**Kick-off: folding crop-spraying drone, 30 kg of liquid**

Spraying contractors and farm co-operatives ask our dealers for a machine that treats small, steep or wet fields where a tractor can't go. We'll offer them a foldable electric multirotor drone with a spray tank and build 300 a year. It sits in the middle of the market: cost matters, but so does a lost day in the season. Anything a crash or wear may spoil must come off with hand tools.

What it has to do:

- Carry 30 kg of liquid and spray at least 7 L/min. The operator sets droplet size in flight, separately from the flow.
- Run on the 51.8 V packs our customers' chargers serve. Hovering with a full tank should draw 9.8 kW, which is what a field generator can keep up with. One pack must give at least six minutes of that hover.
- Have peak thrust of at least 1.7 times its full weight, for gusts and slopes.
- Weigh no more than 50 kg with its pack and an empty tank, so two people can lift it.
- Travel in a pickup, on a floor 1.25 m by 1.25 m, under a cover 0.85 m high. One person folds and unfolds it without tools.
- Let a gloved hand change the pack without tools.
- Land on rough ground with a full tank.

Safety: it must refuse to start unless its folding structure is locked open. If the radio link is lost, spraying stops but flight doesn't. It has to follow the terrain, see obstacles ahead and behind, and show the pilot both views.

It works in rain, dust and its own pesticide mist, and is rinsed with a hose every evening.

Processes and suppliers are open. Please come back with a layout, the loads, and a plain statement of which targets you meet.

# The design

**What the numbers ask for**

I start with a budget of 40.6 kg for the machine with its pack. My running estimate of the pieces is nearer 44.7 kg. Leads and hoses come on top: 10 m of power lead at 110 g/m and some 0.6 kg of the rest, 1.7 kg together. That makes 46.4 kg, still to be weighed, so I size with that. Full, it is 76.4 kg, or 749 N.

First, how many rotors? Six would let it limp home after a motor failure. But on a 1,970 mm circle six motors stand 985 mm apart and take 33-inch propellers with a gap of 150 mm, while four take 48-inch ones with 140 mm. The six sweep 3.31 m², the four 4.67 m². Hover power goes with the inverse root of the area, so six would need 19% more, and power is the tightest target. They would also need two more folding arms. I take four, though a lost rotor then means a lost aircraft. What falls then weighs up to 76 kg, so the flight controller holds it within a geofence over ground cleared of people, no higher than 10 m and no faster than 7 m/s. If it tips beyond 60 degrees, the controller stops all rotors. I allow half a second for that. With an empty tank it is thrown furthest: three rotors at full thrust can add 3 × 342/46.4 × 0.5 = 11 m/s and carry it 6 m. The fall from 10 m then takes 1.4 s at up to 18 m/s, another 26 m. Down a slope of one in two it can go some 55 m in all, so 60 m must be kept clear outside the fence. Whether that can be done around small fields is a question to the buyer, and until it is answered this hazard stays open.

Each rotor then hovers at 187 N. I estimate 187 N at 1,970 rpm and 9.8 N m, and 342 N at 2,670 rpm and 18 N m. A direct-drive outrunner of 95 rpm/V, rated at 10 N m with an 18 N m peak, covers both without a reducer. Its torque constant is 9.55/95 = 0.10 N m/A, so 18 N m takes about 180 A from a controller good for 200 A at peak. The bell runs on two 6002 bearings. Each motor leans 6 degrees about its arm, which gives 187 × sin 6° = 20 N of side force for yaw.

**Getting the arms out of the way**

The joint faces lie 630 mm from the motor axes, and the motors stand 1,970 mm apart on the diagonal. Arms that fold down would hit the ground, since the frame is only 528 mm up. Folded up, they would stand 1,158 mm high, and the cover is at 850 mm. So they swing sideways. Two arms laid along one flank would need two heights and two sets of hinges. If each arm folds clockwise onto the next side of the frame, all four lie at one height and share one hinge design. The price is that they must be brought round in turns. Moulded acetal clips grip the tubes with about 70 N, where the road asks 55. Acetal softens in a hot pickup, so the grip there has to be worked out, and the prongs thickened if it falls short.

The hinge is the critical joint. Peak thrust, rounded up to 350 N, bends it with 350 N × 0.63 m = 220 N m. The joint faces are 58 mm tall and bear on their upper edge, 29 mm above the middle, so hinge pin and latch together pull with at least 220/0.029 = 7.6 kN, about 3.8 kN each. In the 10 mm hinge pin that is 24 MPa of double shear and, between the fork's lugs, about 260 MPa of bending, so it shares the keeper's steel. The latch is a hooked lever of 7075 on the side away from the pin, closing over an 8 mm keeper. Spread over the hook's 42 mm and the lugs' 6.5 mm, the pull bends the keeper with about 29 N m, or 580 MPa, so the keeper is 420 stainless hardened to 42 HRC, which yields above 1,000 MPa. It is an eccentric with 0.4 mm of throw, which takes up the play. A spring plunger drops into the lever by itself as the hook comes home. An inductive switch sees the hook, and the flight controller won't start the rotors unless all four answer.

The arm is a bought carbon tube, 45 mm outside and 2 mm thick. Where it leaves its socket the moment is 192 N m on 2,780 mm³, or 69 MPa. The slot for the controller's leads sits further out, where the moment has fallen to 84 N m. It leaves about 1,450 mm³, so 58 MPa before its corners concentrate the stress; that peak has to be worked out against the supplier's laminate strength.

Power leads, signals and hose pass through a 32 mm way in the joint, 40 mm from the pin. A 136 degree fold pulls its two mouths 2 × 40 × sin 68° = 74 mm apart. Plugs in the hinge would live in pesticide, so the loom runs unbroken, with a loose coil in the tube and a shock cord that draws the slack back.

**A frame that saw, drill and mill can make**

At 300 a year I don't want a large composite mould for the frame. Two side beams and two crossbeams are sawn from 20 × 50 × 2 mm 6061 tube. Plates 4 mm thick, above and below, clamp them to milled hinge roots. At the middle of the root, 669 mm from the motor axis, the arm's moment is 234 N m and reaches the plates as 234/0.054 = 4.3 kN each. I don't trust bolt friction with that, so two 6 mm spring pins per root take it in shear, 2.2 kN at each plate. Sleeves inside the beams stop the bolts from crushing them.

The landing gear is two bent 28 mm tubes, joined by crossbars and bolted under the front hinge roots and, at the rear, under the side beams.

**Weight in the middle, and a lane for the cables**

The 11 kg pack sits 214 mm ahead of centre, and the liquid roughly 60 mm behind it. Full, those moments nearly cancel. Empty, the pack alone leaves the machine about 50 mm nose-heavy, which the rotors trim.

The tank is rotationally moulded polyethylene with 4 mm walls. An injection mould that size makes no sense for 300 pieces. Between the beams there is room for less than 20 L, so it spreads out above them and stands on four feet. It leaves 16 mm on each side, where combs hold the looms. The outlet is in a sump at the lowest point, with both pumps beside it.

**Droplets**

With pressure nozzles, droplet size follows pressure, and so does flow. A spinning disc separates the two: its speed sets the droplets, the pumps set the flow. One disc hangs under each rotor, in the downwash, with its own anti-drip valve. The stalk has a flexible TPU root, so it gives when it brushes the crop. Two 5 L/min diaphragm pumps feed all four.

**Covers, electronics and service**

Pod shells and controller housings come in 1,200 pairs a year, enough for injection moulds. They need draft, even walls and openings that shut core on cavity at 3 degrees. The nose cover is moulded too, though only 300 covers a year share the cost of that tool, which still has to be set against thermoforming. Small cable guides and the terminal box are printed in nylon powder, which needs no tool.

The pack slides down two extruded rails into its socket. Its ribs are guided before the blades reach the contacts, and a well leaves 35 mm under the handle for gloved fingers. A plunger with a knob holds it. Pumps and spray sensors share a data bus with the radars, not with the rotors, and have a fused supply of their own, so a fault in them can't silence a rotor. On a lost link the pumps and discs stop and the valves shut, while the rotors keep running.

The frame is bolted up first, then stood on its gear. Terminal box, nose electronics and sensors follow. Arms are built complete on the bench; their looms are threaded through the roots, and then they are hung on their pins. Tank, hoses, propellers and pack come last. An arm comes off again at its pin, two bolted lugs, one hose socket, a cable tie and one or two small plugs.

**Check against the brief**

- Payload, 30 kg: met by layout, with about 18 L of tank between the beams and 17 L above them; for thrust see below.
- Flow, 7 L/min: the pumps are rated at 10 L/min together; losses in valves and hoses are to be tested. At 7 L/min a tank lasts 4.3 minutes.
- Droplet size apart from flow: met in principle; the range is to be tested.
- Supply, 51.8 V: met in voltage, 14 cells × 3.7 V. How the customers' chargers connect to the pack's blades has to be settled with the buyer.
- Hover power, 9.8 kW: missed by 1%. 43-inch propellers would draw 9.8 kW at the budgeted 40.6 kg, but 9.8 × (76.4/70.6)^1.5 = 11.0 kW at 46.4 kg, 13% too much. The 48-inch ones draw 11.0 × 43/48 = 9.9 kW. With 1 kg off the machine it would be 9.7 kW; where that comes off is still open. The hover's 9.8 N m comes close to the motor's rated 10, so hover power and motor heat must be measured.
- Six minutes' hover: 51.8 V × 30 Ah = 1,554 Wh, which at 9.9 kW with a fifth in reserve lasts 7.5 minutes. Met by calculation, to be flown.
- Thrust, 1.7 times weight: 4 × 342 × cos 6° / 749 = 1.82, only 7% over and on estimates, so thrust and weight are to be measured. The motor's 18 N m peak caps each rotor at those 342 N.
- Mass, 50 kg: not shown yet. About 46.4 kg is 7% under, but every piece, lead and hose has still to be weighed.
- Stowed size: about 1.10 × 1.10 m with the blades laid back, and 0.76 m high at the filler lid, against 1.25 × 1.25 m and 0.85 m. Met. Only friction washers hold the folded blades, and nothing locks the rotors, so each machine needs loose foam holders for the road, which aren't drawn yet.
- Folding and pack change without tools: met by layout; the gloved pack change is to be tried.
- Landing full on rough ground: to be drop-tested.
- Start lock: missed. The switches see that the hooks are home, but not that the plungers have dropped in behind them, so a stuck plunger goes unnoticed. Each plunger needs a contact of its own, in series with the hook's switch, which costs two more cores in the arm's signal lead and its plug. A sealed contact that fits the plunger has to be worked out, and a way for its lead through hinge socket and tube into the loom.
- Lost link, terrain, obstacles and the view ahead: provided for; the functions are to be tested.
- View behind: provided for, to be tested. The tail has a level camera like the nose's, and gives up the view down. One that points only 30 degrees aft of straight down would show mainly the ground.
- Rain, mist and hose: to be tested. The nose only sheds water and drains, so its modules are IP67 or potted. The motors run open, with varnished coils, and the terminal box relies on its gasket.
- Repair with hand tools: met for arms, blades, skids, spray heads, pumps and battery socket. Missed for hinge bushes and motor bearings, which are pressed in and need a bench. Complete arms carry both and come off with hand tools, but dealers would have to stock them, and have yet to be asked.
- Cost: not costed. Pieces, tools and assembly have to be priced, and the buyer asked for a target.

My weakest point is the latch lever's pivot. It carries the same 3.8 kN as the keeper. Evenly spread, that would be some 550 MPa, too much for a bought 8 mm screw of softer 304 steel. The lever fills all but 0.4 mm of the gap between its lugs, so the load should go in near the lugs instead. I don't rely on that: the pivot is a special part in the keeper's hardened 420. I want a proof load on that joint before anything flies.

The model doesn't have the plunger contacts yet, and still has that 1 kg to lose. Both hold up its release.

design.py (build123d, millimetres) builds the pieces and their assembly, and ends with product, the parts list, where each made piece names the folder of its shop programs. Its other words: bodies: what moves as one, the first standing still; joins: how the copies of a body hold; joints: a tree, each at 0 in the pose drawn; stops: copies that meet at the end of a range; followers: pushed along until they touch; springs: their two ends; cables: drawn only; order: each copy with the way it comes from, and how far; show: about six seconds of the product at work; limbs: a latch, tab or flap that bends as part of its piece; carries: the load of its use; yearly: how many are made in a year; spec: the ratings, loads, sizes and flows of such a product; drives: what moves each axis; tools: tool points with their payload; balances: it walks, flies, swims or balances. Part 1 of 5:

FILE: design.py
"""Folding four-rotor spraying drone, 30 litres. The nose points to -y; each arm folds clockwise onto the next side."""

import math
from functools import cache

from build123d import *


# ---------------------------------------------------------------- layout
ARM_Z = 528  # tube axes and beam centres above the floor
HINGE_X, HINGE_Y, SWEEP = 185, 323, 38  # middle of each fold's joint face; the arm's angle from x
ARM_LENGTH = 630  # joint face to motor axis
CANT = 6  # each motor leans about its tube, for yaw authority
TUBE_D, TUBE_BORE, TUBE_START = 45, 41, 8

# ---------------------------------------------------------------- frame
BEAM_X, BEAM_W, BEAM_H, BEAM_WALL, BEAM_R, BEAM_END = 169, 20, 50, 2, 2, 254
CROSS_Y, CROSS_END = 320, 120  # crossbeams: centre line, and half length to the mitres
CROSS_BOLTS, DECK_BOLT_X = 104, 47
BEAM_BOLTS = (180, 242)  # along the side beam
DOWEL_D, DOWEL_LENGTH, FRONT_DOWELS, REAR_DOWELS = 6, 60, (208, 220), (177, 227)  # spring pins take the arms' moment in shear, so no plate can slip
CRUSH_D, CRUSH_LENGTH, COLUMN_BORE, COLUMN_LENGTH = 8, BEAM_W - BEAM_WALL, 5.6, BEAM_H - BEAM_WALL  # sleeves across and down the beams
PLATE = 4
PLATE_START, PLATE_GUSSET, PLATE_BAY_X, PLATE_BAY_Y, PLATE_EDGE = 168, 241, 108, 294, 333
MID_Y, MID_W, MID_PORTS = -122, 20, 15  # middle beam and its screw ports
CLIP_REACH, CLIP_T, CLIP_STEM, CLIP_MOUTH, CLIP_PRONG, CLIP_TIP = 93, 14, 45, 40, 8, 116
CLIP_ROOT, CLIP_SADDLE, CLIP_WALL, CLIP_WEB = 53, 17, 2.5, 2  # the prongs are free from CLIP_ROOT on
CLIP_FOOT, CLIP_BOLT, CLIP_BOLT_Z = 3.5, 17, 12
CLIP_SKEW = 6.5  # the seat flares, since a folded arm lies askew to its beam
SIDE_CLIP_Y, NOSE_CLIP_X = -12, -108
BEAM_IN, BEAM_OUT = BEAM_X - BEAM_W / 2, BEAM_X + BEAM_W / 2
BEAM_TOP, BEAM_BOTTOM = ARM_Z + BEAM_H / 2, ARM_Z - BEAM_H / 2
FRAME_TOP, FRAME_BOTTOM = BEAM_TOP + PLATE, BEAM_BOTTOM - PLATE

# ---------------------------------------------------------------- fold (x along the arm from the joint face)
FOLD_HALF, FOLD_H = 28, BEAM_H + 2 * PLATE
ROOT_LENGTH, ROOT_STEP, ROOT_BOLTS, ROOT_BOLT_Y = 60, 21, (-50, -28), 22
CABLE_WAY, MOUTH_D, MOUTH_BORE, MOUTH_DEPTH, MOUTH_LEAD, MOUTH_FLAT = 32, 40, 30, 6, 1.5, 19.3
LOOM_D, LOOM_SPREAD = 17, 1.6  # an arm's sleeved loom where it is tied, and how much wider its lines lie over the fold
LOOM = {"plus": (3.3, 2.1), "minus": (-3.3, 2.1), "signal": (0, 5.9), "lock": (2.9, 6.7), "coax": (5.7, -2), "hose": (0, -4.3)}  # y and z under the tie
ANCHOR_LENGTH, ANCHOR_FLANGE, ANCHOR_BORE, CRADLE_LENGTH, CRADLE_T, TIE_W, TIE_T = 12, 2, 27, 8, 3, 4.8, 1.2
LOCK_X, LOCK_Z, LOCK_D, LOCK_PITCH, LOCK_LENGTH, LOCK_NUT, LOCK_THREAD = -16.5, 9, 8, 1, 16, 3, 14  # the switch under the hook's tooth, M8 x 1
PIN_Y, PIN_D, KNUCKLE_R, FORK_GAP = -40, 10, 11, 30
BUSH_D, BUSH_LENGTH, BUSH_FLANGE_D, BUSH_FLANGE, END_PLAY = 13, 12, 20, 1, 0.1
SOCKET_LENGTH, COLLAR_D, COLLAR_END, TUBE_BOLT_X = 64, 52, 82, 40
RIB_X, RIB_Y, RIB_H, RIB_POCKET = (24, 50), (-44, -18), 70, 16
LATCH_Y, KEEPER_X, LEVER_X, CATCH_X, LATCH_PIN_D, LUG_R, LUG_GAP = 37, -9, 52, 36, 8, 8, 45
LEVER_H, LEVER_HALF, LEVER_BACK, LEVER_TOOTH, LEVER_SWING = 44.6, 7, 10, 7, 11
HOOK_H, HOOK_STEP, PADDLE_H, PADDLE_START, PADDLE_END = 42, -50, 22, 14, 102  # from the lever's pivot
SPRING_X, SPRING_Z, SPRING_D, SPRING_WIRE, SPRING_COILS, SPRING_FREE, SPRING_SEATS = 22, -12, 7, 0.7, 8, 25, (4, 6)  # its seats in socket and lever
KEEPER_THROW, KEEPER_TOP_D, KEEPER_FOOT_D, KEEPER_SHIM = 0.4, 9, 7, 1  # the keeper is an eccentric
CATCH_D, CATCH_HOLE, CATCH_LIFT, CATCH_H, CATCH_RING = 4, 4.3, 6, 6, (11, 16)
INSIDE_R, RELIEF_ANGLE = 6.5, 11  # inside corners, and where their relief lies beside the knuckle

# ---------------------------------------------------------------- landing gear
SKID_D, SKID_WALL, SKID_BEND = 28, 2, 70
SPLAY, RAKE = 15, 23  # the legs lean outward, and fore and aft
REAR_LEG_Y, FOOT_END, ARCH_HALF, ARCH_Z = 200, 255, 142, 122
LEG_SOCKET_W, LEG_SOCKET_TOP, LEG_SOCKET_END, LEG_SOCKET_LENGTH, LEG_SEAT, LEG_BOLT = 36, 46, 36, 70, 30, 50
BAR_D, BAR_WALL, BAR_Z, BAR_GAP = 18, 1.5, 213, 18
TEE_LENGTH, TEE_BRANCH, TEE_WALL, TEE_GAP, TEE_BOSS_D, TEE_EAR = 110, 46, 3, 0.4, 10, 4
TEE_LEG_BOLTS, TEE_BAR_BOLT, TEE_EAR_BOLTS = (-22, 22), 36, ((28.5, 18.5), (20, -18.5))
SADDLE_W, SADDLE_X, SADDLE_BOLT, SADDLE_FOOT = 10, 25, 18, 5

# ---------------------------------------------------------------- pod (origin on the motor axis, in the tube)
POD_WALL, DRAFT = 2.5, 1
SHUT_OFF, CORNER_R, RIB_R = 3, 1.25, 0.6  # of all mouldings: the lean where core shuts on cavity, and the round in a corner and at a rib's root
POD_ROWS = [  # x, top, half width, chine, half width of the sole, bottom
    (-155, 39, 32, -24, 29, -38), (-125, 39, 33, -24, 29, -38), (-98, 39, 36, -24, 30, -38), (-72, 40, 47, -22, 32, -39),
    (-46, 41, 61, -17, 34, -42), (-20, 42, 68, -14, 35, -44), (4, 42, 70, -14, 35, -44), (28, 42, 68, -14, 35, -43),
    (52, 41, 59, -16, 34, -40), (72, 39, 47, -17, 31, -35), (90, 36, 34, -14, 27, -30)]
POD_NOSE = [(72, -50), (86, 20), (64, 48)]  # the nose facet, from below: x, z
SCOOP_AXIS, SCOOP = (87, -37), [(-100, 43), (-8, 53), (84, 37)]  # y, z of the barrel that hollows each flank; x and radius along it
POD_START, POD_COLLAR_D, POD_TOP = -151, 131, 45
POD_BOLTS, POD_BOLT_Z = ((-121, 26), (-5, 29.5)), 12  # x and the height of each bolt's seat
HOSE_EXIT_X, LAMP_X, LAMP_SIZE, LAMP_FLANGE, LAMP_Z, LAMP_DEPTH = 57, -108, (50, 38), 3, -35, 12
BOARD, LAMP_PLUG = 1.6, (-16, 12)
ESC_X, ESC_LENGTH, ESC_HALF, ESC_TOP, ESC_SLEEVE_D = -217, 130, 31, 48, 52
ESC_SIZE, ESC_Z, ESC_FINS, ESC_CREST = (92, 46, 19), 25, (84, 34), 30
ESC_SLOT, LINER_WALL, LINER_Z, CORD_Z = (48, 26), 1.5, (14, 24), 11  # the leads' way out of the tube
ESC_SCREWS = [(-56, 40), (58, 40), (-44, -33), (52, -33)]
MOUNT_LENGTH, MOUNT_HALF, MOUNT_WALL, MOUNT_TOP, MOUNT_DECK, MOUNT_PAD, MOUNT_BOTTOM = 70, 39, 4, 31, 6, 15, -38
PINCH_X, PINCH_Z, SLIT = 28, -31, 2
MOTOR_SCREWS = [(x, y) for x in (-22, 22) for y in (-32, 32)]

# ---------------------------------------------------------------- motor and propeller
BASE_D, BASE_FLANGE, BASE_HUB_D, STATOR_BORE, BASE_TOP = 88, 8, 44, 40, 82
BEARING_BORE, BEARING_D, BEARING_W, BEARING_RING, BEARING_TOP = 15, 32, 9, 20.4, 80  # 6002, C3 play
BEARING_PRESS, STACK_SPRING = 0.02, 1.2  # the seat stays tight to 70 C, and retaining compound holds beyond; a wave spring keeps the stack up against its lip
BEARING_SPACER = (BEARING_TOP - MOUNT_TOP - STACK_SPRING) / 2 - BEARING_W
BEARING_ZS = (BEARING_TOP - 2 * BEARING_W - BEARING_SPACER, BEARING_TOP - BEARING_W)
STATOR_D, STATOR_Z, STATOR_H, STATOR_SLOTS, AIR_GAP = 120, 59, 20, 36, 0.6
ROTOR_D, ROTOR_BORE, ROTOR_Z, ROTOR_TOP, SKIRT_Z, SKIRT_BORE = 132, 127, 55, 86, 47, 123
CAP_RIM, CAP_TOP, CAP_BOSS_D, CAP_UNDER, CAP_VENTS, CAP_VENT_D, CAP_VENT_R = 89, 97, 56, 86.5, 8, 20, 45
EDGE_BREAK = 0.4  # on the bell's rims, which a hand turns
SHAFT_SEAT_D, SHAFT_HEAD_D, SHAFT_HEAD = 18, 24, 3
PROP_D, BLADE_PIVOT, BLADE_ROOT_W, BLADE_ROOT_T = 1219, 40, 32, 10  # 48 inch
BLADE_CAMBER = 0.035  # of the chord: 187 N at 1,970 rpm and 9.8 N m, 342 N at 2,670 rpm and 18 N m
PIVOT_D, PIVOT_BORE, BLADE_WASHER, WAVE_GAP = 12, 8.2, 1.5, 0.7
PIVOT_H = BLADE_ROOT_T + 2 * BLADE_WASHER + WAVE_GAP
BLADE_ROWS = [  # from the pivot, chord, thickness, pitch angle
    (18, 28, 8, 0), (60, 42, 8.5, 10), (122, 76, 9.5, 18), (183, 91, 8.5, 18), (261, 87, 7, 14), (340, 76, 5.5, 11),
    (418, 62, 4.5, 9), (496, 47, 3.5, 8), (PROP_D / 2 - BLADE_PIVOT, 24, 2, 7)]
HUB_BOSS_D, HUB_END_D, HUB_PLATE, HUB_COVER, HUB_SCREW_R = 47, 26, 8, 3, 17.5
HUB_TOP = CAP_TOP + HUB_PLATE + PIVOT_H

# ---------------------------------------------------------------- atomizer
STALK_D, STALK_WALL, STALK_TOP, STALK_END, STALK_SOCKET_D = 25, 1.5, -45, -190, 31
BOOT_D, BOOT_BORE, BOOT_END, STALK_PINS = 50, 23.7, -70, (-60, -176)
BOOT_SCREWS, BOOT_THREAD = [(18.5, 7.5), (-18.5, -7.5)], 10
LIMITER_BORE, LIMITER_D, LIMITER_H, BOOT_RING = 4.2, 6, 5.4, 1.5  # the ring squeezes the boot's flange by a tenth
CUP_TOP, CUP_D, CUP_FLANGE, CUP_SCREW_R = -165, 46, 4, 19.5
SPINNER_D, SPINNER_END, SPINDLE_D, SPINDLE_FLAT, HEAD_SCREW_R = 39, -259, 8, 3, 10
HEAD_D, HEAD_H, HEAD_WALL, FEED_X, FEED_TOP = 76, 16, 2, 27, -241
DISC_D, DISC_Z, DISC_T, DISC_VANES, DISC_HUB_TOP = 70, -280, 2, 18, -270
VALVE_Z, VALVE_X, VALVE_SIZE, VALVE_SCREW_Y, VALVE_CLAMP_H, VALVE_EAR_Y = -138, 17, (20, 30, 44), 11, 26, -26

# ---------------------------------------------------------------- nose
NOSE_WALL, NOSE_BLEND, NOSE_BOTTOM, NOSE_BROW, NOSE_BAY = 2.5, 6, 492, 565, (111, -292)
NOSE_ROWS = [  # y, half width, top of the side, top, top of the shoulder, its inner edge
    (-378, 148, 552, 574, 577, 100), (-364, 161, 563, 590, 593, 113), (-348, 169, 570, 600, 604, 121), (-330, 176, 575, 606, 613, 128),
    (-305, 183, 579, 610, 627, 135), (-282, 188, 581, 612, 635, 138), (-256, 190, 582, 613, 637, 138)]
NOSE_RELIEF = [(-20, -384), (98, -350), (200, -346)]  # room for the folded front left arm
NOSE_SCREWS = [(-70, 602), (70, 602), (-133, 617), (133, 617)]  # x, z
ANTENNA_X, ANTENNA_Y, ANTENNA_Z, ANTENNA_D, ANTENNA_H, POST_D = 158, -272, 638, 18, 32, 12
SHEET, DECK_LIFT, DECK_FRONT, DECK_REAR_BOLT = 2, 12, -360, (137, -267)
DECK_Z = FRAME_TOP + DECK_LIFT
DECK_TOP = DECK_Z + SHEET
DECK_PORT, PORT_D, GROMMET_D, GROMMET_LIP = (122, -284), 16, 20, 1.5  # cable holes, which the leads' plugs pass
HUB_AT, HUB_SIZE, HUB_LIFT, HUB_PARTS_H, HUB_TRAY_H = (-100, -329), (90, 50), 4, 5.5, 13.5
HUB_PITCH, HUB_SUPPLY_PITCH, HUB_ROWS = 2, 2.54, (21, 7)  # of the pads that the leads are soldered to
HUB_LEADS = {  # each lead's row, and its middle in pitches
    "rear right": (0, -14.5), "rear right lock": (0, -10.5), "payload": (0, -6.5), "rear left": (0, -1.5), "rear left lock": (0, 2.5),
    "front left": (0, 6.5), "front left lock": (0, 10.5), "front right": (0, 15.5), "front right lock": (0, 19.5),
    "supply": (1, -19.1), "radar": (1, -13.5), "lamp": (1, -8.5), "camera": (1, -4.5), "video": (1, 0), "pilot A": (1, 6), "pilot B": (1, 15)}
HUB_PLUGS = {name: (n * HUB_PITCH, HUB_ROWS[row]) for name, (row, n) in HUB_LEADS.items()}
POT_WALL, POT_GAP, POT_FREEBOARD = 1.5, 0.5, 1  # of the trays
PILOT_AT, PILOT_SIZE = (0, -328), (64, 52, 18)  # flight controller
RADIO_AT, RADIO_SIZE = (106, -328), (64, 46, 16)
MODULE_STEP, MODULE_SOCKET_X, MODULE_ROWS, COAX_ROWS = (15, 11), 25, (3, -10), (19, 12)  # both have a low step at each end, so wide and so high over the deck, with upright sockets
MODULE_SOCKET, COAX_SOCKET, ANGLE_PLUG, ANGLE_BOOT = (8, 5), (4, 2), (10, 15), (6.5, 14, 11.5)  # diameter and height; the boot's diameter, reach and height
SIGNAL_PLUG, LOCK_PLUG = (8, 40), (6, 24)  # in-line pairs, diameter and length
BRACKET_X, BRACKET_Y, BRACKET_BOTTOM = (-84, 78), -335, 406
RADAR_AT, RADAR_SIZE, RADAR_HOLES = (33, 441), (86, 20, 60), (62, 40)
CAMERA_AT, CAMERA_SIZE, WORK_LAMP_AT, WORK_LAMP_SIZE = (-28, 477), 22, (-50, 419), (64, 22, 22)
SENSOR_COMBS, SENSOR_COMB_W, SENSOR_LANE_Y, SENSOR_LANES = (10, 73), 6, -323, {"camera": 484, "lamp": 474, "radar": 464}  # behind the front bracket

# ---------------------------------------------------------------- battery
BATTERY_Y, BATTERY_W, BATTERY_D, BATTERY_BOTTOM, BATTERY_TOP = -214, 200, 144, 350, 610
GUIDE_Z, GUIDE_SLOT, GUIDE_BOLT, GUIDE_FLANGE, GUIDE_PORT_D, GUIDE_PORT_X = (420, 596), (7, 13), 18, 4, 24, 134
GUIDE_WEB, GUIDE_BACK, BATTERY_CATCH_Z, BARREL_D, KNOB_D, KEY_Z = 3, 6.5, 480, 10, 20, 589
HANDLE_W, HANDLE_H, HANDLE_BAR, WELL_DEPTH, WELL_END = 110, 26, (22, 9), 18, 46  # a well under the handle leaves 35 for gloved fingers
BUS_Y, BUS_Z, BUS_LENGTH, BUS_W, BUS_T, BUS_PITCH = -119, 564.5, 172, 12, 5, 16  # BUS_Z: the bars' underside
PLUG_SCREW_X, BUS_SCREW_X, BUS_LUG_X = 51, 65, 78
TRAY_LENGTH, TRAY_W, TRAY_TOP, TRAY_EAR, TRAY_SCREW_X, TRAY_SLOT = 220, 32, 581, 4, 124, 9
COVER_T, COVER_GAP, COVER_BOSS_D, COVER_SCREW_X, GASKET_T = 3, 1.4, 5.4, 97, 2  # the cover's bosses stop it where the foam is squeezed by 30%
PLUG_SIZE, PLUG_BLADES, PLUG_DEPTH, PLUG_OUTLET = (68, 24, 32), (-24, -12, 0, 12, 24), 15, (9, 3, 25)  # the middle blade carries the pack's CAN contacts; an outlet's diameter, length and height
PLUG_FOOT, PLUG_INSERTS = (88, 28), (78, 18)  # the socket's sealing shoulder, and the four M3 threads in it
PLUG_SLOT, CONTACT_T, CONTACT_GAP = 4.4, 0.5, 1.6  # each contact's leaves stand 0.2 into its 2 mm blade
LUG_T, LUG_BARREL_D, LUG_LENGTH, BUS_WASHER = 2.2, 8, 27, 1.6  # 10 mm2 M6

# ---------------------------------------------------------------- cables and hoses
POWER_D, SIGNAL_D, FEED_D, LEAD_D, COAX_D, CORD_D, HOSE_D, DELIVERY_D, SUCTION_D = 6.5, 3.5, 4.5, 3, 2.5, 3, 8, 12, 14
PUSH_IN = {HOSE_D: (13.5, 12), DELIVERY_D: (19, 14), SUCTION_D: (21, 14)}  # outside and depth of the push-in socket for each hose
GAP_X, COMB_YS, COMB_W = BEAM_IN - 6.7, (20, 150), 12  # the lane between tank and side beam
LANES = {"minus": (20, POWER_D), "plus": (12, POWER_D), "signal": (5.5, SIGNAL_D), "lock": (1, COAX_D), "coax": (-3, COAX_D), "payload": (-9, FEED_D), "hose": (-19, HOSE_D)}  # height on the beam, diameter
LANE_Z = {name: ARM_Z + z for name, (z, _) in LANES.items()}

# ---------------------------------------------------------------- tank and pumps
TANK_WALL, TANK_HALF, TANK_BOTTOM, TANK_Y, TANK_CHINE = 4, 143, 300, (-78, 185), (127, 328)
SHOULDER_HALF, SHOULDER_Y, SHOULDER_LEAN, TANK_TOP, TANK_BLEND = 198, (-106, 235), 15, 720, 8
KEEL_HALF, KEEL_Y, KEEL_Z, OUTLET_Y = 30, (-20, 156), 258, 128
FILLER_AT, FILLER_TILT, FILLER_H, FILLER_BLEND = (-140, 10, 696), 30, 16, 6
NECK_D, NECK_H, NECK_PITCH, NECK_THREAD, NECK_LIP = 90, 24, 3, 22, 4
LID_D, LID_H, LID_TOP, LID_SEAL = 108, 25, 3.5, 2
LID_EYE, TETHER_D, TETHER_LOOP = (-56, 10, 3), 2, (22, 14)  # the eye's place, width and thickness; the radius of the cord's loop, and the height of its middle
INSERT_D, INSERT_H, INSERT_HOLE = 18, 12, 10
SHOULDER_Z = BEAM_TOP + INSERT_H
TANK_FEET = [(x, y) for x in (-BEAM_X, BEAM_X) for y in (-62, 135)]
GAUGE_AT, GAUGE_D, GAUGE_HOLE = (70, 120), 20, 26
PUMP_X, PUMP_Y, PUMP_Z, PUMP_FEET = 75, -46, 244, [(x, y) for x in (-28, 28) for y in (10, 48)]
METER_Z, METER_BOLT, PAYLOAD_HUB_Z, PAYLOAD_HUB_BOLT = 385, 36, 420, 42

X, Y, Z = Vector(1, 0, 0), Vector(0, 1, 0), Vector(0, 0, 1)
PITCH = {3: 0.5, 4: 0.7, 5: 0.8, 6: 1, 8: 1.25}
CLEAR = {3: 3.4, 4: 4.5, 5: 5.5, 6: 6.6, 8: 8.4}
UP = (Align.CENTER, Align.CENTER, Align.MIN)
CUT = Mode.SUBTRACT


def sin(degrees):
    return math.sin(math.radians(degrees))


def cos(degrees):
    return math.cos(math.radians(degrees))


def tan(degrees):
    return math.tan(math.radians(degrees))


def polar(radius, count, start=0):
    return [(radius * cos(start + 360 * k / count), radius * sin(start + 360 * k / count)) for k in range(count)]


def corners(width, depth):
    return [(x * width / 2, y * depth / 2) for x in (-1, 1) for y in (-1, 1)]


def facing(point, axis=Z):
    """The place at point whose z runs along axis."""
    return Plane(origin=point, z_dir=axis).location


# ---------------------------------------------------------------- places that follow from the sizes
CORNERS = ("front left", "rear left", "rear right", "front right")
ARMS = [Pos(x * HINGE_X, y * HINGE_Y, ARM_Z) * Rot(0, 0, angle) for x, y, angle in ((1, -1, -SWEEP), (1, 1, SWEEP), (-1, 1, 180 - SWEEP), (-1, -1, 180 + SWEEP))]
SPINS = (-1, 1, -1, 1)  # 1: anticlockwise from above
PODS = [arm * Pos(ARM_LENGTH, 0, 0) * Rot(spin * CANT, 0, 0) for arm, spin in zip(ARMS, SPINS)]


def on_root(x, y):
    """Where a point of the rear left hinge root lies in plan; the other corners are its mirror images."""
    return (HINGE_X + x * cos(SWEEP) - y * sin(SWEEP), HINGE_Y + x * sin(SWEEP) + y * cos(SWEEP))


LEG_X, FRONT_LEG_Y = on_root(sum(ROOT_BOLTS) / 2, -ROOT_BOLT_Y)
LEG_TILT, LEG_HEADING = math.degrees(math.atan(math.hypot(tan(SPLAY), tan(RAKE)))), math.degrees(math.atan2(tan(RAKE), tan(SPLAY)))
LEG_PITCH, LEG_SKEW = ROOT_BOLTS[1] - ROOT_BOLTS[0], LEG_HEADING - SWEEP
LEG_WAY = Vector(sin(LEG_TILT), 0, -cos(LEG_TILT))  # in a leg socket
SKID_Y, SKID_HALF = (REAR_LEG_Y - FRONT_LEG_Y) / 2, (REAR_LEG_Y + FRONT_LEG_Y) / 2
LEGS = [(1, -1), (1, 1), (-1, 1), (-1, -1)]
LEG_SOCKETS = [Pos(x * LEG_X, SKID_Y + y * SKID_HALF, FRAME_BOTTOM) * Rot(0, 0, math.degrees(math.atan2(y * tan(RAKE), x * tan(SPLAY)))) for x, y in LEGS]
REAR_LEG_BOLTS = [(LEG_X + k * LEG_PITCH / 2 * cos(LEG_HEADING + LEG_SKEW), REAR_LEG_Y + k * LEG_PITCH / 2 * sin(LEG_HEADING + LEG_SKEW)) for k in (-1, 1)]
SKIDS = [Pos(0, SKID_Y, 0) * Rot(0, 0, angle) for angle in (0, 180)]
BAR_X, BAR_HALF = LEG_X + (FRAME_BOTTOM - BAR_Z) * tan(SPLAY), SKID_HALF + (FRAME_BOTTOM - BAR_Z) * tan(RAKE)
TEE_WAY = Vector(tan(SPLAY), math.hypot(1, tan(RAKE)), 0).normalized()  # up the leg, in a crossbar clamp
TEES = [Plane((x * BAR_X, SKID_Y + y * BAR_HALF, BAR_Z), x_dir=-x * X, z_dir=(-x * X).cross(Vector(0, -y * tan(RAKE), 1))).location for x, y in LEGS]
CLIPS = [  # each takes the arm of the same number
    Pos(NOSE_CLIP_X, -CROSS_Y - BEAM_W / 2, ARM_Z) * Rot(0, 0, -90), Pos(BEAM_OUT, SIDE_CLIP_Y, ARM_Z) * Rot(180, 0, 0),
    Pos(-NOSE_CLIP_X, CROSS_Y + BEAM_W / 2, ARM_Z) * Rot(0, 0, 90), Pos(-BEAM_OUT, SIDE_CLIP_Y, ARM_Z) * Rot(0, 0, 180)]
FILLER_WAY = Vector(-sin(FILLER_TILT), 0, cos(FILLER_TILT))
FILLER = facing(Vector(FILLER_AT) + FILLER_WAY * (FILLER_H + NECK_H), FILLER_WAY)
FILLER_SEAT = FILLER * Pos(0, 0, -NECK_H)
PUMPS = [Pos(x * PUMP_X, PUMP_Y, PUMP_Z) for x in (1, -1)]
TANK_INSERTS = [
    *(((x, y, SHOULDER_Z), -Z) for x, y in TANK_FEET),
    *(((side * PUMP_X + x, PUMP_Y + y, TANK_BOTTOM), -Z) for side in (1, -1) for x, y in PUMP_FEET),
    *(((x, TANK_Y[0], METER_Z), -Y) for x in (-METER_BOLT, METER_BOLT)),
    *(((x, TANK_Y[1], PAYLOAD_HUB_Z), Y) for x in (-PAYLOAD_HUB_BOLT, PAYLOAD_HUB_BOLT))]


# ---------------------------------------------------------------- features that the pieces share
def rounded(points):
    """A face from corners (x, y) or (x, y, radius)."""
    spots, runs = [Vector(p[0], p[1]) for p in points], []
    for k, corner in enumerate(spots):
        back, on = (spots[k - 1] - corner).normalized(), (spots[(k + 1) % len(spots)] - corner).normalized()
        radius, half = points[k][2] if len(points[k]) > 2 else 0, back.get_angle(on) / 2
        reach, rise = radius / tan(half), radius / sin(half) - radius
        runs.append((corner + back * reach, corner + (back + on).normalized() * rise, corner + on * reach) if radius else (corner,))
    edges = []
    for run, following in zip(runs, runs[1:] + runs[:1]):
        if len(run) == 3:
            edges.append(Edge.make_three_point_arc(*run))
        edges.append(Edge.make_line(run[-1], following[0]))
    return Face(Wire(edges))


def mirrored(points):
    """The corners of a right half, and those of the left half after them."""
    return points + [(-p[0], *p[1:]) for p in reversed(points)]


def flipped(points):
    """The corners of an upper half, as those of the lower."""
    return [(p[0], -p[1], *p[2:]) for p in reversed(points)]


def prism(points, plane, start, end, mode=Mode.ADD, taper=0):
    """Extrudes an outline on plane from start to end along the plane's normal."""
    face = plane.offset(start) * rounded(points)
    way = plane.z_dir * math.copysign(1, end - start)
    return extrude(face if face.normal_at().dot(way) > 0 else -face, abs(end - start), taper=taper, mode=mode)


def lathe(points, mode=Mode.ADD):
    """Revolves an outline of (radius, z) about z."""
    return revolve(Plane.XZ * rounded(points), Axis.Z, mode=mode)


def box_corners(u0, u1, v0, v1, radius=0):
    return [(u0, v0, radius), (u1, v0, radius), (u1, v1, radius), (u0, v1, radius)]


def block(xs, ys, zs, radius=0, mode=Mode.ADD):
    return prism(box_corners(*xs, *ys, radius), Plane.XY, *zs, mode)


def span(size, centre=0):
    return (centre - size / 2, centre + size / 2)


def post(point, axis, d, length, mode=Mode.ADD, taper=0):
    """A round boss that stands on point, narrowing by taper degrees a side."""
    with Locations(facing(point, axis)):
        if taper:
            return Cone(d / 2, d / 2 - length * tan(taper), length, align=UP, mode=mode)
        return Cylinder(d / 2, length, align=UP, mode=mode)


def bore(point, axis, d, depth):
    """A hole that enters at point and runs along axis."""
    post(point, axis, d, depth, CUT)


def tap(point, axis, d, depth):
    """A blind thread, with its tap drill three pitches deeper."""
    bore(point, axis, d, depth)
    bore(point, axis, round(d - PITCH[d], 1), depth + 3 * PITCH[d])


def lead_in(point, axis, d, size=0.5):
    """Chamfers the mouth of a hole that runs along axis."""
    post(point, axis, d + 2 * size, size, CUT, taper=45)


def reamed(x, y, d, height):
    """A pin's hole through a piece of that height about z = 0, chamfered at both ends."""
    bore((x, y, height / 2), -Z, d, height)
    for end in (-1, 1):
        lead_in((x, y, end * height / 2), -end * Z, d)


def screw_head(point, axis, d):
    """The head of a screw that is part of a bought unit."""
    post(point, axis, d, 0.4 * d, taper=10)
    bore(Vector(point) + axis * 0.15 * d, axis, 0.45 * d, 0.25 * d)


def push_in(mouth, inward, hose_d, length):
    """The socket of a push-in fitting, which reaches that far out from its unit."""
    outside, depth = PUSH_IN[hose_d]
    post(mouth, inward, outside, length)
    bore(mouth, inward, hose_d, depth)


def evenly(rows, count):
    """Rows at even steps of their first number, on curves that never overshoot the given ones."""
    rates = [[(v - u) / (b[0] - a[0]) for u, v in zip(a, b)] for a, b in zip(rows, rows[1:])]
    slopes = [rates[0], *([2 * p * q / (p + q) if p * q > 0 else 0 for p, q in zip(a, b)] for a, b in zip(rates, rates[1:])), rates[-1]]
    out = []
    for i in range(count):
        x = rows[0][0] + (rows[-1][0] - rows[0][0]) * i / (count - 1)
        k = min(sum(row[0] <= x for row in rows), len(rows) - 1) - 1
        step = rows[k + 1][0] - rows[k][0]
        t = (x - rows[k][0]) / step
        out.append([(1 + 2 * t) * (1 - t) ** 2 * a + t * (1 - t) ** 2 * step * p + t * t * (3 - 2 * t) * b + t * t * (t - 1) * step * q
                    for a, b, p, q in zip(rows[k], rows[k + 1], slopes[k], slopes[k + 1])])
    return out


def inset(outlines, stations, wall):
    """The sections of a loft, each moved in so that the wall is even along the loft's slope. Corners run anticlockwise."""
    out = []
    for k, points in enumerate(outlines):
        a, b = max(k - 1, 0), min(k + 1, len(outlines) - 1)
        sides = []
        for i, p in enumerate(points):
            j = (i + 1) % len(points)
            along = Vector(points[j][0] - p[0], points[j][1] - p[1]).normalized()
            inward = Vector(-along.Y, along.X)
            drift = sum(inward.dot(Vector(*outlines[b][n][:2]) - Vector(*outlines[a][n][:2])) for n in (i, j)) / 2
            sides.append((inward, inward.dot(Vector(*p[:2])) + wall * math.hypot(1, drift / (stations[b] - stations[a]))))
        moved = []
        for p, (m, c), (n, d) in zip(points, sides[-1:] + sides, sides):
            turn = m.X * n.Y - m.Y * n.X
            if abs(turn) < 0.2:
                spot = Vector(*p[:2])
                spot += (m + n).normalized() * ((c - m.dot(spot) + d - n.dot(spot)) / 2)
                x, y = spot.X, spot.Y
            else:
                x, y = (c * n.Y - d * m.Y) / turn, (d * m.X - c * n.X) / turn
            moved.append((x, y, p[2] - math.copysign(wall, turn) if len(p) > 2 else 0))
        out.append(moved)
    return out


FRONT = Plane(origin=(0, 0, 0), x_dir=X, z_dir=-Y)  # outlines in x and z; its normal is -y


# ================================================================ sculpted bodies
def pod_section(top, half, chine, sole, bottom):
    """Half of the pod across the arm, as (y, z); it starts beyond the parting, which trims it."""
    lean = tan(DRAFT)
    return [(-8, bottom - 8 * lean), (sole, bottom + sole * lean, 5), (half, chine, 10), (half - 1, top - half * lean, 10), (-8, top + 8 * lean)]


@cache
def pod_body(wall=0):
    """The left half of the pod, or with wall the room in it."""
    rows = evenly(POD_ROWS, 19)
    stations, outlines = [row[0] for row in rows], [pod_section(*row[1:]) for row in rows]
    crown = 110  # the nose facet is turned about an axis this far behind the motor
    with BuildPart() as body:
        loft([Plane.YZ.offset(x) * rounded(points) for x, points in zip(stations, inset(outlines, stations, wall) if wall else outlines)])
        split(bisect_by=Plane.XZ, keep=Keep.BOTTOM)
        (x0, z0), (x1, z1), (x2, z2) = POD_NOSE
        facet = [(x0 - wall, z0), (x1 - wall * 1.1, z1 - wall * 0.3, 14 - wall), (x2 - wall * 1.55, z2), (x1 + 60, z2), (x1 + 60, z0)]
        revolve(Plane.XZ * rounded(facet), Axis((-crown, 0, 0), Z), 40, mode=CUT)
        if wall:
            fillet([edge for edge in body.edges(Select.NEW) if edge.center().Y > 1], CORNER_R)
        y, z = SCOOP_AXIS
        with BuildSketch(Plane((0, y, z), x_dir=X, z_dir=Z)) as barrel:
            with BuildLine():
                arc = ThreePointArc(*((x, radius + wall) for x, radius in SCOOP))
                Polyline(arc @ 1, (SCOOP[-1][0], 0), (SCOOP[0][0], 0), arc @ 0)
            make_face()
        revolve(barrel.sketch, Axis((0, y, z), X), mode=CUT)
        if wall:
            fillet(body.edges(Select.NEW), CORNER_R)
        radius = POD_COLLAR_D / 2 - wall
        lathe([(0, 28), (radius - 5, 28), (radius + 1, 36), (radius, POD_TOP + 3 + wall), (0, POD_TOP + 3 + wall)])
        foot = body.edges(Select.NEW).sort_by(Axis.Y)[-1] @ 0.5
        split(bisect_by=Plane.XZ, keep=Keep.BOTTOM)
        if not wall:
            fillet(body.edges().sort_by_distance(foot)[0], CORNER_R)
        top, lean = (POD_TOP + wall, SHUT_OFF) if wall else (POD_TOP, DRAFT)
        split(bisect_by=Plane((0, 0, top), z_dir=(0, sin(lean), cos(lean))), keep=Keep.BOTTOM)
        split(bisect_by=Plane((POD_START, 0, 0), z_dir=(cos(SHUT_OFF), -sin(SHUT_OFF), 0)), keep=Keep.TOP)
    return body.part


def nose_section(y, half, side, top, shoulder, edge):
    floor = NOSE_BOTTOM - (y - NOSE_ROWS[0][0]) * tan(DRAFT)
    return mirrored([(half - 1, floor, 20), (half, side, 14), (half - 19, shoulder, 10), (edge, shoulder, 14), (edge - 34, top, 30)])


@cache
def nose_body(wall=0):
    """The nose, or with wall the room in it."""
    rows = evenly(NOSE_ROWS, 13)
    stations, outlines = [row[0] for row in rows], [nose_section(*row) for row in rows]
    with BuildPart() as body:
        loft([FRONT.offset(-y) * rounded(points) for y, points in zip(stations, inset(outlines, stations, wall) if wall else outlines)])
        if wall:
            split(bisect_by=FRONT.offset(-stations[0] - wall), keep=Keep.BOTTOM)
        fillet(body.faces().sort_by(Axis.Y)[0].edges(), NOSE_BLEND - wall)
        (x0, y0), (x1, y1), (x2, y2) = NOSE_RELIEF
        brow = Plane((0, y2, NOSE_BROW + wall), x_dir=X, z_dir=(0, sin(DRAFT), cos(DRAFT)))
        relief = prism([(x0, y0 - y2 + wall), (x1, y1 - y2 + wall, 60), (x2, wall), (x2, y0 - y2 - 10), (x0, y0 - y2 - 10)], brow, 0, -100, Mode.PRIVATE)
        add(relief if wall else relief.fillet(CORNER_R, relief.faces().sort_by(Axis.Z)[-1].edges()), mode=CUT)
        if wall:
            creases = body.edges(Select.NEW).sort_by(Axis.Z)
            fillet(creases.filter_by_position(Axis.Z, NOSE_BROW + wall - 0.1, NOSE_BROW + 2 * wall), CORNER_R)
            fillet(body.edges().sort_by_distance(creases[0] @ 0.5)[0], CORNER_R)
    return body.part


@cache
def tank_body(wall=0):
    """The tank's outside, or with wall its inside."""
    def drawn_in(points):
        return inset([points, points], [0, 1], wall)[0] if wall else points

    x, y, z = FILLER_AT
    belly = mirrored([(TANK_CHINE[0], TANK_BOTTOM, 28), (TANK_HALF, TANK_CHINE[1], 40), (TANK_HALF, SHOULDER_Z + 60, 26)])
    shoulders = [(SHOULDER_HALF, SHOULDER_Z, 20), (SHOULDER_HALF, 650, 60), (160, TANK_TOP, 34), (x + (TANK_TOP - z) / tan(FILLER_TILT), TANK_TOP, 20),
                 (-SHOULDER_HALF - 12, z - (SHOULDER_HALF + 12 + x) * tan(FILLER_TILT), 20), (-SHOULDER_HALF, SHOULDER_Z, 20)]
    keel = mirrored([(KEEL_HALF - 4, KEEL_Z, 11), (KEEL_HALF + 1, TANK_BOTTOM + 30, 11)])
    lumps = []
    for outline, (front, rear), lean, edge in ((belly, TANK_Y, 0, 24), (shoulders, SHOULDER_Y, SHOULDER_LEAN, 18), (keel, KEEL_Y, 0, 10)):
        with BuildPart() as lump:
            prism(drawn_in(outline), FRONT, -rear + wall, 10 - front)
            split(bisect_by=Plane((0, front, SHOULDER_Z), z_dir=(0, cos(lean), -sin(lean))).offset(wall))
            fillet([e for face in lump.faces() if abs(face.normal_at().Y) > 0.5 for e in face.edges()], edge - wall)
        lumps.append(lump.part)
    with BuildPart() as collar:
        lathe([(0, -wall), (NECK_D / 2 - wall, -wall, FILLER_BLEND - wall), (NECK_D / 2 - wall, -FILLER_H - 30), (0, -FILLER_H - 30)])
    with BuildPart() as body:
        add(lumps[0])
        for lump, blend in ((lumps[1], TANK_BLEND), (lumps[2], TANK_BLEND), (FILLER_SEAT * collar.part, FILLER_BLEND)):
            before = body.part
            add(lump)
            fillet(new_edges(before, lump, combined=body.part), blend + wall)
    return body.part


# ================================================================ frame
def beam_section(part_length):
    with BuildSketch(Plane.XZ) as section:
        RectangleRounded(BEAM_W, BEAM_H, BEAM_R)
        Rectangle(BEAM_W - 2 * BEAM_WALL, BEAM_H - 2 * BEAM_WALL, mode=CUT)
    extrude(section.sketch, part_length / 2, both=True)


SIDE_BEAM_BOLTS = [(BEAM_X, -BEAM_BOLTS[0]), (BEAM_X, -BEAM_BOLTS[1]), (BEAM_X, BEAM_BOLTS[1])]
SIDE_BEAM_DOWN = [(x - BEAM_X, y) for x, y in SIDE_BEAM_BOLTS + REAR_LEG_BOLTS + TANK_FEET[2:]]  # x, y
SIDE_BEAM_DOWELS = [*(-y for y in FRONT_DOWELS), *REAR_DOWELS]
SIDE_BEAM_ACROSS = [spot for k in (-1, 1) for spot in ((-1, SIDE_CLIP_Y - CLIP_BOLT, k * CLIP_BOLT_Z), (1, MID_Y, k * MID_PORTS), (1, BATTERY_Y + k * GUIDE_BOLT, 0))]  # side of the head, y, z
CROSSBEAM_DOWN = [(0, y) for y in (-CROSS_BOLTS, -DECK_BOLT_X, DECK_BOLT_X, CROSS_BOLTS)]
CROSSBEAM_ACROSS = [(-1, NOSE_CLIP_X + CLIP_BOLT, z) for z in span(2 * CLIP_BOLT_Z)]


def beam_holes(down, across):
    """Holes in a beam, as mouth, way in, diameter and depth. Each screw has a sleeve, which goes in through one wall and stands on the other."""
    mouths = [((x, y, BEAM_H / 2), -Z, BEAM_H) for x, y in down] + [((head * BEAM_W / 2, y, z), -head * X, BEAM_W) for head, y, z in across]
    return [(mouth, inward, d, depth) for mouth, inward, through in mouths for d, depth in ((CLEAR[5], through), (CRUSH_D + 0.2, BEAM_WALL))]


def make_crush_sleeve():
    return ring(CLEAR[5], CRUSH_D, CRUSH_LENGTH)


def make_crush_column():
    return ring(COLUMN_BORE, CRUSH_D, COLUMN_LENGTH)


def make_side_beam():
    """The left beam, about its middle. Its columns drop in from above and stand on the lower wall."""
    with BuildPart() as part:
        beam_section(2 * BEAM_END)
        for hole in beam_holes(SIDE_BEAM_DOWN, SIDE_BEAM_ACROSS):
            bore(*hole)
        for y in SIDE_BEAM_DOWELS:
            bore((0, y, BEAM_H / 2), -Z, DOWEL_D, BEAM_H)
    return part.part


def make_right_side_beam():
    return mirror(make_side_beam(), Plane.YZ)


def make_crossbeam():
    """Along y, its outer face on +x; the ends are mitred to clear the hinge roots."""
    with BuildPart() as part:
        beam_section(2 * CROSS_END + 2 * BEAM_W)
        for end in (-1, 1):
            split(bisect_by=Plane((0, end * CROSS_END, 0), z_dir=(-1, end, 0)), keep=Keep.BOTTOM)
        for hole in beam_holes(CROSSBEAM_DOWN, CROSSBEAM_ACROSS):
            bore(*hole)
    return part.part


MID_SECTION = box_corners(*span(MID_W), *span(BEAM_H), 1)
MID_ROOM = box_corners(*span(MID_W - 6), *span(2 * MID_PORTS - 12), 3)
MID_PORT_D, MID_THREAD, TRAY_THREAD, MID_WAY, MID_WAY_D, MID_WAY_X = 4.2, 14, 18, 14, 18, 141


def make_middle_beam():
    """An extrusion with two screw ports, between battery and tank."""
    with BuildPart() as part:
        prism(MID_SECTION, Plane.YZ, -BEAM_IN, BEAM_IN)
        prism(MID_ROOM, Plane.YZ, -BEAM_IN, BEAM_IN, CUT)
        for z in (-MID_PORTS, MID_PORTS):
            bore((-BEAM_IN, 0, z), X, MID_PORT_D, 2 * BEAM_IN)
            for end in (-1, 1):
                bore((end * BEAM_IN, 0, z), -end * X, 5, MID_THREAD)
        for x in (-TRAY_SCREW_X, TRAY_SCREW_X):
            bore((x, 0, BEAM_H / 2), -Z, 4, TRAY_THREAD)
        for x in (-MID_WAY_X, MID_WAY_X):
            bore((x, -MID_W / 2, 0), Y, MID_WAY_D, MID_W)
    return part.part


ROOT_HOLES = [on_root(x, y) for y in (ROOT_BOLT_Y, -ROOT_BOLT_Y) for x in ROOT_BOLTS]  # the last two lie over the front legs
ROOT_DOWELS = [(sum(ROOT_BOLTS) / 2, y) for y in span(2 * ROOT_BOLT_Y)]


def plate_dowels(along_beam):
    return mirrored([*(on_root(x, y) for x, y in ROOT_DOWELS), *((BEAM_X, y) for y in along_beam)])


def yoke_plate(holes, dowels):
    """A plate that ties two hinge roots to the three beams, drawn as the rear one."""
    edge = -ROOT_STEP - 0.3
    inner, outer = on_root(edge, FOLD_HALF), on_root(edge, -FOLD_HALF)
    half = [(inner[0] - 8, PLATE_EDGE, 3), (*inner, 1), (*outer, 1), (BEAM_OUT + 2, outer[1] - 14, 6), (BEAM_OUT + 2, PLATE_START, 4), (BEAM_IN, PLATE_START, 4),
            (BEAM_IN, PLATE_GUSSET, 2), (PLATE_BAY_X, PLATE_GUSSET + 6, 10), (PLATE_BAY_X, PLATE_BAY_Y, 3)]
    with BuildPart() as part:
        with BuildSketch():
            add(rounded(mirrored(half[::-1])))
            with Locations(*mirrored(ROOT_HOLES + [(CROSS_BOLTS, CROSS_Y), (DECK_BOLT_X, CROSS_Y), (BEAM_X, BEAM_BOLTS[1])])):
                Circle(CLEAR[5] / 2, mode=CUT)
            with Locations(*plate_dowels(dowels)):
                Circle(DOWEL_D / 2, mode=CUT)
            for (x, y), d in holes:
                with Locations((x, y), (-x, y)):
                    Circle(d / 2, mode=CUT)
        extrude(amount=PLATE, dir=Z)
    return part.part


def make_front_top_plate():
    x, y = DECK_PORT
    return yoke_plate([((BEAM_X, BEAM_BOLTS[0]), CLEAR[5]), ((DECK_REAR_BOLT[0], -DECK_REAR_BOLT[1]), CLEAR[5]), ((x, -y), GROMMET_D)], FRONT_DOWELS)


def make_front_bottom_plate():
    x, y = DECK_PORT
    return yoke_plate([((BEAM_X, BEAM_BOLTS[0]), CLEAR[5]), ((x, -y), GROMMET_D)], FRONT_DOWELS)


def make_rear_plate():
    return yoke_plate([(spot, CLEAR[5]) for spot in REAR_LEG_BOLTS], REAR_DOWELS)


def make_loom_comb():
    """Bonded to a side beam."""
    with BuildPart() as part:
        block((GAP_X - 1.8, BEAM_IN), span(COMB_W), span(BEAM_H))
        for z, d in LANES.values():
            bore((GAP_X, -COMB_W / 2, z), Y, d + 0.3, COMB_W)
            block((GAP_X - d, GAP_X), span(COMB_W), span(0.8 * d, z), mode=CUT)
    return part.part


def clip_pocket(outline, side, web):
    """What cores the clip out from one side down to its web, with a round foot."""
    with BuildPart() as pocket:
        prism(outline, FRONT, side * (CLIP_T / 2 + CORNER_R), side * web / 2, taper=DRAFT)
        fillet(pocket.faces().sort_by(Axis.Y, reverse=side > 0)[0].edges(), RIB_R)
    return pocket.part

def make_arm_clip():
    """Acetal prongs of I section spread 2.5 each and hold a folded arm's tube with about 70 N; the road asks 55. x runs out from the beam."""
    stem, lip, saddle, back = CLIP_STEM / 2, CLIP_MOUTH / 2, CLIP_SADDLE / 2, TUBE_D / 2 + CLIP_PRONG
    knee, crown, root = CLIP_REACH - 34, CLIP_REACH - 10, saddle + 4
    half = [(0, stem), (knee, stem, 30), (crown, back, 30), (CLIP_TIP, back, 3), (CLIP_TIP, back - 5.5, 3), (CLIP_REACH + 10.5, lip - 0.15, 3), (CLIP_REACH, lip + 1)]
    slot = [(CLIP_ROOT, saddle, 1.9), (crown + 4, saddle), (crown + 4, TUBE_D / 2 - 1), (knee + 2, root + 0.2, 25), (CLIP_ROOT, root, 1.9)]
    groove = [(CLIP_ROOT, root + CLIP_WALL, 1), (knee + 1.5, root + 0.2 + CLIP_WALL, 25), (CLIP_REACH - 4, TUBE_D / 2 + CLIP_WALL, 12), (CLIP_REACH + 11, lip + CLIP_WALL + 1, 6),
              (CLIP_TIP - 3, back - CLIP_WALL - 1.6, 0.8), (CLIP_TIP - 3, back - CLIP_WALL, 0.8), (crown + 0.5, back - CLIP_WALL, 27), (knee + 0.5, stem - CLIP_WALL, 30), (CLIP_ROOT, stem - CLIP_WALL, 1)]
    pockets = [box_corners(CLIP_FOOT, CLIP_ROOT - CLIP_WEB, *row, 1) for row in ((CLIP_WALL / 2, root), (root + CLIP_WALL, stem - CLIP_WALL))]
    pockets += [*map(flipped, pockets), box_corners(CLIP_ROOT, CLIP_REACH - TUBE_D / 2 - CLIP_WALL, *span(CLIP_SADDLE - 2 * CLIP_WALL), 1.5)]
    with BuildPart() as part:
        for side in (-1, 1):
            prism(half + flipped(half), FRONT, 0, side * CLIP_T / 2, taper=0.6)
        for side in (-1, 1):
            post((CLIP_REACH, 0, 0), side * Y, TUBE_D, CLIP_T / 2, CUT, taper=-0.6)
            askew = Vector(side * sin(CLIP_SKEW), cos(CLIP_SKEW), 0)
            bore(X * CLIP_REACH - askew * CLIP_T, askew, TUBE_D - 0.02, 2 * CLIP_T)
            for outline in (slot, flipped(slot)):
                prism(outline, FRONT, side * CLIP_T / 2, 0, CUT, taper=0.6)
        prism(box_corners(0, CLIP_FOOT, *span(CLIP_STEM)), FRONT, 0, -CLIP_BOLT - 8, taper=0.6)
        fillet(part.edges().sort_by_distance((CLIP_FOOT, CLIP_T / 2, 0))[0], CORNER_R)
        for outlines, web in ((pockets, CLIP_WEB), ((groove, flipped(groove)), CLIP_WALL)):
            for outline in outlines:
                for side in (-1, 1):
                    add(clip_pocket(outline, side, web), mode=CUT)
        for z in (-CLIP_BOLT_Z, CLIP_BOLT_Z):
            bore((CLIP_FOOT, CLIP_BOLT, z), -X, CLEAR[5], CLIP_FOOT)
    return part.part


# ================================================================ fold
def knuckle_tangent(x, y):
    """Where a flank from that point runs into the outside of the knuckle."""
    turn = math.copysign(math.acos(KNUCKLE_R / math.hypot(x, y - PIN_Y)), -x) + math.atan2(y - PIN_Y, x)
    return (KNUCKLE_R * math.cos(turn), PIN_Y + KNUCKLE_R * math.sin(turn))


def fold_outline(points, side):
    """Plan of one half of the fold: its corners from the joint face round to the knuckle's flank. It lies on that side of x = 0."""
    relief = (-side * (KNUCKLE_R + INSIDE_R) * sin(RELIEF_ANGLE), PIN_Y + (KNUCKLE_R + INSIDE_R) * cos(RELIEF_ANGLE))
    with BuildSketch() as outline:
        add(rounded([(0, PIN_Y), relief, (0, relief[1]), *points, knuckle_tangent(*points[-1][:2])][::-side]))
        with Locations((0, PIN_Y)):
            Circle(KNUCKLE_R)
        with Locations(relief):
            Circle(INSIDE_R, mode=CUT)
    return outline.face()


LUG_Y, KEEPER_Y = LATCH_Y + LUG_R, LATCH_Y - KEEPER_THROW
ROOT_SPOTS = [(x, y) for x in ROOT_BOLTS for y in span(2 * ROOT_BOLT_Y)]
LOCK_DRILL = LOCK_THREAD + 6  # breaks into the cable way


def root_outline():
    return fold_outline([(0, LUG_Y, LUG_R), (KEEPER_X - LUG_R + 1, LUG_Y, LUG_R - 1), (-ROOT_STEP, FOLD_HALF, INSIDE_R), (-ROOT_LENGTH, FOLD_HALF, 2), (-ROOT_LENGTH, -FOLD_HALF, 2),
                         (-ROOT_STEP, -FOLD_HALF, INSIDE_R)], -1)


def make_hinge_root():
    """The fixed half: a fork for the pin on -y, lugs for the latch's keeper on +y, and the lock switch between them."""
    with BuildPart() as part:
        extrude(root_outline(), FOLD_H / 2, both=True)
        for end in (-1, 1):
            block((-ROOT_LENGTH, -ROOT_STEP), span(FOLD_H * 2), (end * BEAM_H / 2, end * FOLD_H / 2), mode=CUT)
        block((-ROOT_LENGTH, 20), (-60, -FOLD_HALF), span(FORK_GAP), mode=CUT)
        block((-ROOT_LENGTH, 20), (FOLD_HALF, 60), span(LUG_GAP), mode=CUT)
        bore((0, 0, 0), -X, CABLE_WAY, ROOT_LENGTH)
        bore((0, 0, 0), -X, MOUTH_D, MOUTH_DEPTH)
        reamed(0, PIN_Y, PIN_D, FOLD_H)
        for end, d in ((1, KEEPER_TOP_D), (-1, KEEPER_FOOT_D)):
            bore((KEEPER_X, KEEPER_Y, end * FOLD_H / 2), -end * Z, d, FOLD_H / 2)
        lead_in((KEEPER_X, KEEPER_Y, FOLD_H / 2), -Z, KEEPER_TOP_D)
        for d, depth in ((LOCK_D, LOCK_THREAD), (LOCK_D - LOCK_PITCH, LOCK_DRILL)):
            bore((LOCK_X, FOLD_HALF, LOCK_Z), -Y, d, depth)
        for spots, d in ((ROOT_SPOTS, CLEAR[5]), (ROOT_DOWELS, DOWEL_D)):
            with Locations(*spots):
                Hole(d / 2)
    return part.part


KNUCKLE_H = FORK_GAP - 2 * (BUSH_FLANGE + END_PLAY)
TUBE_SEAT_D, RIB_FLOOR, SPRING_SEAT_D = TUBE_D + 0.1, FOLD_HALF + 2, SPRING_D + 0.5
RIB_POCKETS = [box_corners(*span(RIB_POCKET, sum(RIB_X) / 2), *span(RIB_POCKET, z), 3.5) for z in (-21, 0, 21)]
KNUCKLE_STEPS = [[(-20, end * KNUCKLE_H / 2), (RIB_X[0], end * KNUCKLE_H / 2, INSIDE_R), (RIB_X[0], end * RIB_H), (-20, end * RIB_H)] for end in (-1, 1)]


def socket_outline():
    return fold_outline([(0, FOLD_HALF), (CATCH_X - LUG_R - 8, FOLD_HALF, INSIDE_R), (CATCH_X - LUG_R, LUG_Y, LUG_R - 1), (SOCKET_LENGTH, LUG_Y, LUG_R + 2),
                         (SOCKET_LENGTH, -FOLD_HALF), (RIB_X[1], -FOLD_HALF), (RIB_X[1], RIB_Y[0]), (RIB_X[0], RIB_Y[0])], 1)


def make_hinge_socket():
    """The moving half: it takes the tube, the knuckle and a pocketed rib on -y, the latch lever on +y."""
    with BuildPart() as part:
        extrude(socket_outline(), FOLD_H / 2, both=True)
        block((0, SOCKET_LENGTH), (FOLD_HALF, 60), span(LUG_GAP), mode=CUT)
        for step in KNUCKLE_STEPS:
            prism(step, FRONT, FOLD_HALF, 60, CUT)
        block(RIB_X, RIB_Y, span(RIB_H))
        for pocket in RIB_POCKETS:
            prism(pocket, FRONT, -RIB_Y[0], RIB_FLOOR, CUT)
        post((SOCKET_LENGTH, 0, 0), X, COLLAR_D, COLLAR_END - SOCKET_LENGTH)
        bore((COLLAR_END, 0, 0), -X, TUBE_SEAT_D, COLLAR_END - TUBE_START)
        lead_in((COLLAR_END, 0, 0), -X, TUBE_SEAT_D, 1)
        bore((TUBE_START, 0, 0), -X, CABLE_WAY, TUBE_START)
        bore((0, 0, 0), X, MOUTH_D, MOUTH_DEPTH)
        bore((SPRING_X, FOLD_HALF, SPRING_Z), -Y, SPRING_SEAT_D, SPRING_SEATS[0])
        bore((0, PIN_Y, KNUCKLE_H / 2), -Z, BUSH_D, KNUCKLE_H)
        reamed(LEVER_X, LATCH_Y, LATCH_PIN_D, FOLD_H)
        with Locations((TUBE_BOLT_X, 0, 0)):
            Hole(5 / 2)
        bore((CATCH_X, LATCH_Y, FOLD_H / 2), -Z, 8, FOLD_H / 2)
    return part.part


def make_mouth_ring():
    """Lines the cable way just under each joint face, which is z = 0."""
    inside, outside, throat = MOUTH_BORE / 2, MOUTH_D / 2 - 0.1, MOUTH_LEAD - MOUTH_DEPTH
    with BuildPart() as groove:
        lathe([(inside + 1.6, -MOUTH_DEPTH), (outside - 1.4, -MOUTH_DEPTH), (outside - 1.6, -2.4), (inside + 1.8, -2.4)])
        split(bisect_by=Plane((MOUTH_FLAT - 1.3, 0, -MOUTH_DEPTH), z_dir=(cos(3), 0, sin(3))), keep=Keep.BOTTOM)
    with BuildPart() as part:
        lathe([(inside, -MOUTH_DEPTH, 1), (outside - 0.3, -MOUTH_DEPTH), (outside, throat), (outside - 0.1, -0.2), (inside, -0.2, 4)])
        prism([(MOUTH_FLAT - 0.1, 0), (MOUTH_FLAT, throat), (MOUTH_FLAT - 0.1, -MOUTH_DEPTH), (MOUTH_D, -MOUTH_DEPTH), (MOUTH_D, 0)], FRONT, *span(MOUTH_D), CUT)
        add(groove.part, mode=CUT)
    return part.part


CRADLE_START, CRADLE_Z = -ROOT_LENGTH - ANCHOR_FLANGE, -LOOM_D / 2 - CRADLE_T
TIE_X = span(TIE_W, CRADLE_START - 1 - TIE_W / 2)


def tie_outline(wall=0):
    """Round the loom and its cradle, as (y, z)."""
    half = LOOM_D / 2 + wall
    return mirrored([(half, CRADLE_Z - wall, 2 + wall), (half, half, half - 0.1)])


def make_loom_anchor():
    """Bonded into the back of a hinge root. The arm's loom is tied on its cradle, so the shock cord's pull (31 N at most) ends on its flange.
    Lugs and plugs pass through it one by one."""
    end, inside, outside = CRADLE_START - CRADLE_LENGTH, ANCHOR_BORE / 2, CABLE_WAY / 2 - 0.1
    front, half = ANCHOR_LENGTH - ROOT_LENGTH, LOOM_D / 2
    with BuildPart() as cradle:
        prism(tie_outline(), Plane.YZ, end, CRADLE_START)
        block((end, TIE_X[0] - 0.4), span(LOOM_D - 4), (CRADLE_Z - 2, 0))
        block((CRADLE_START, CRADLE_START + 6), span(LOOM_D), (-inside, 0))
        split(bisect_by=Plane.XY.offset(-0.6 * half), keep=Keep.BOTTOM)
        bore((end, 0, 0), X, LOOM_D, front - end)
    with BuildPart() as part:
        revolve(rounded([(CRADLE_START, inside, 1.5), (front, inside, 1), (front, outside - 0.6), (front - 0.6, outside), (-ROOT_LENGTH, outside),
                         (-ROOT_LENGTH, outside + 2), (CRADLE_START, outside + 2)]), Axis.X)
        add(cradle.part)
    return part.part


def make_loom_tie():
    """Drawn tight."""
    with BuildPart() as part:
        prism(tie_outline(TIE_T), Plane.YZ, *TIE_X)
        prism(tie_outline(), Plane.YZ, *TIE_X, CUT)
        block(TIE_X, span(7), (CRADLE_Z - 6, CRADLE_Z - 0.5), 0.8)
    return part.part
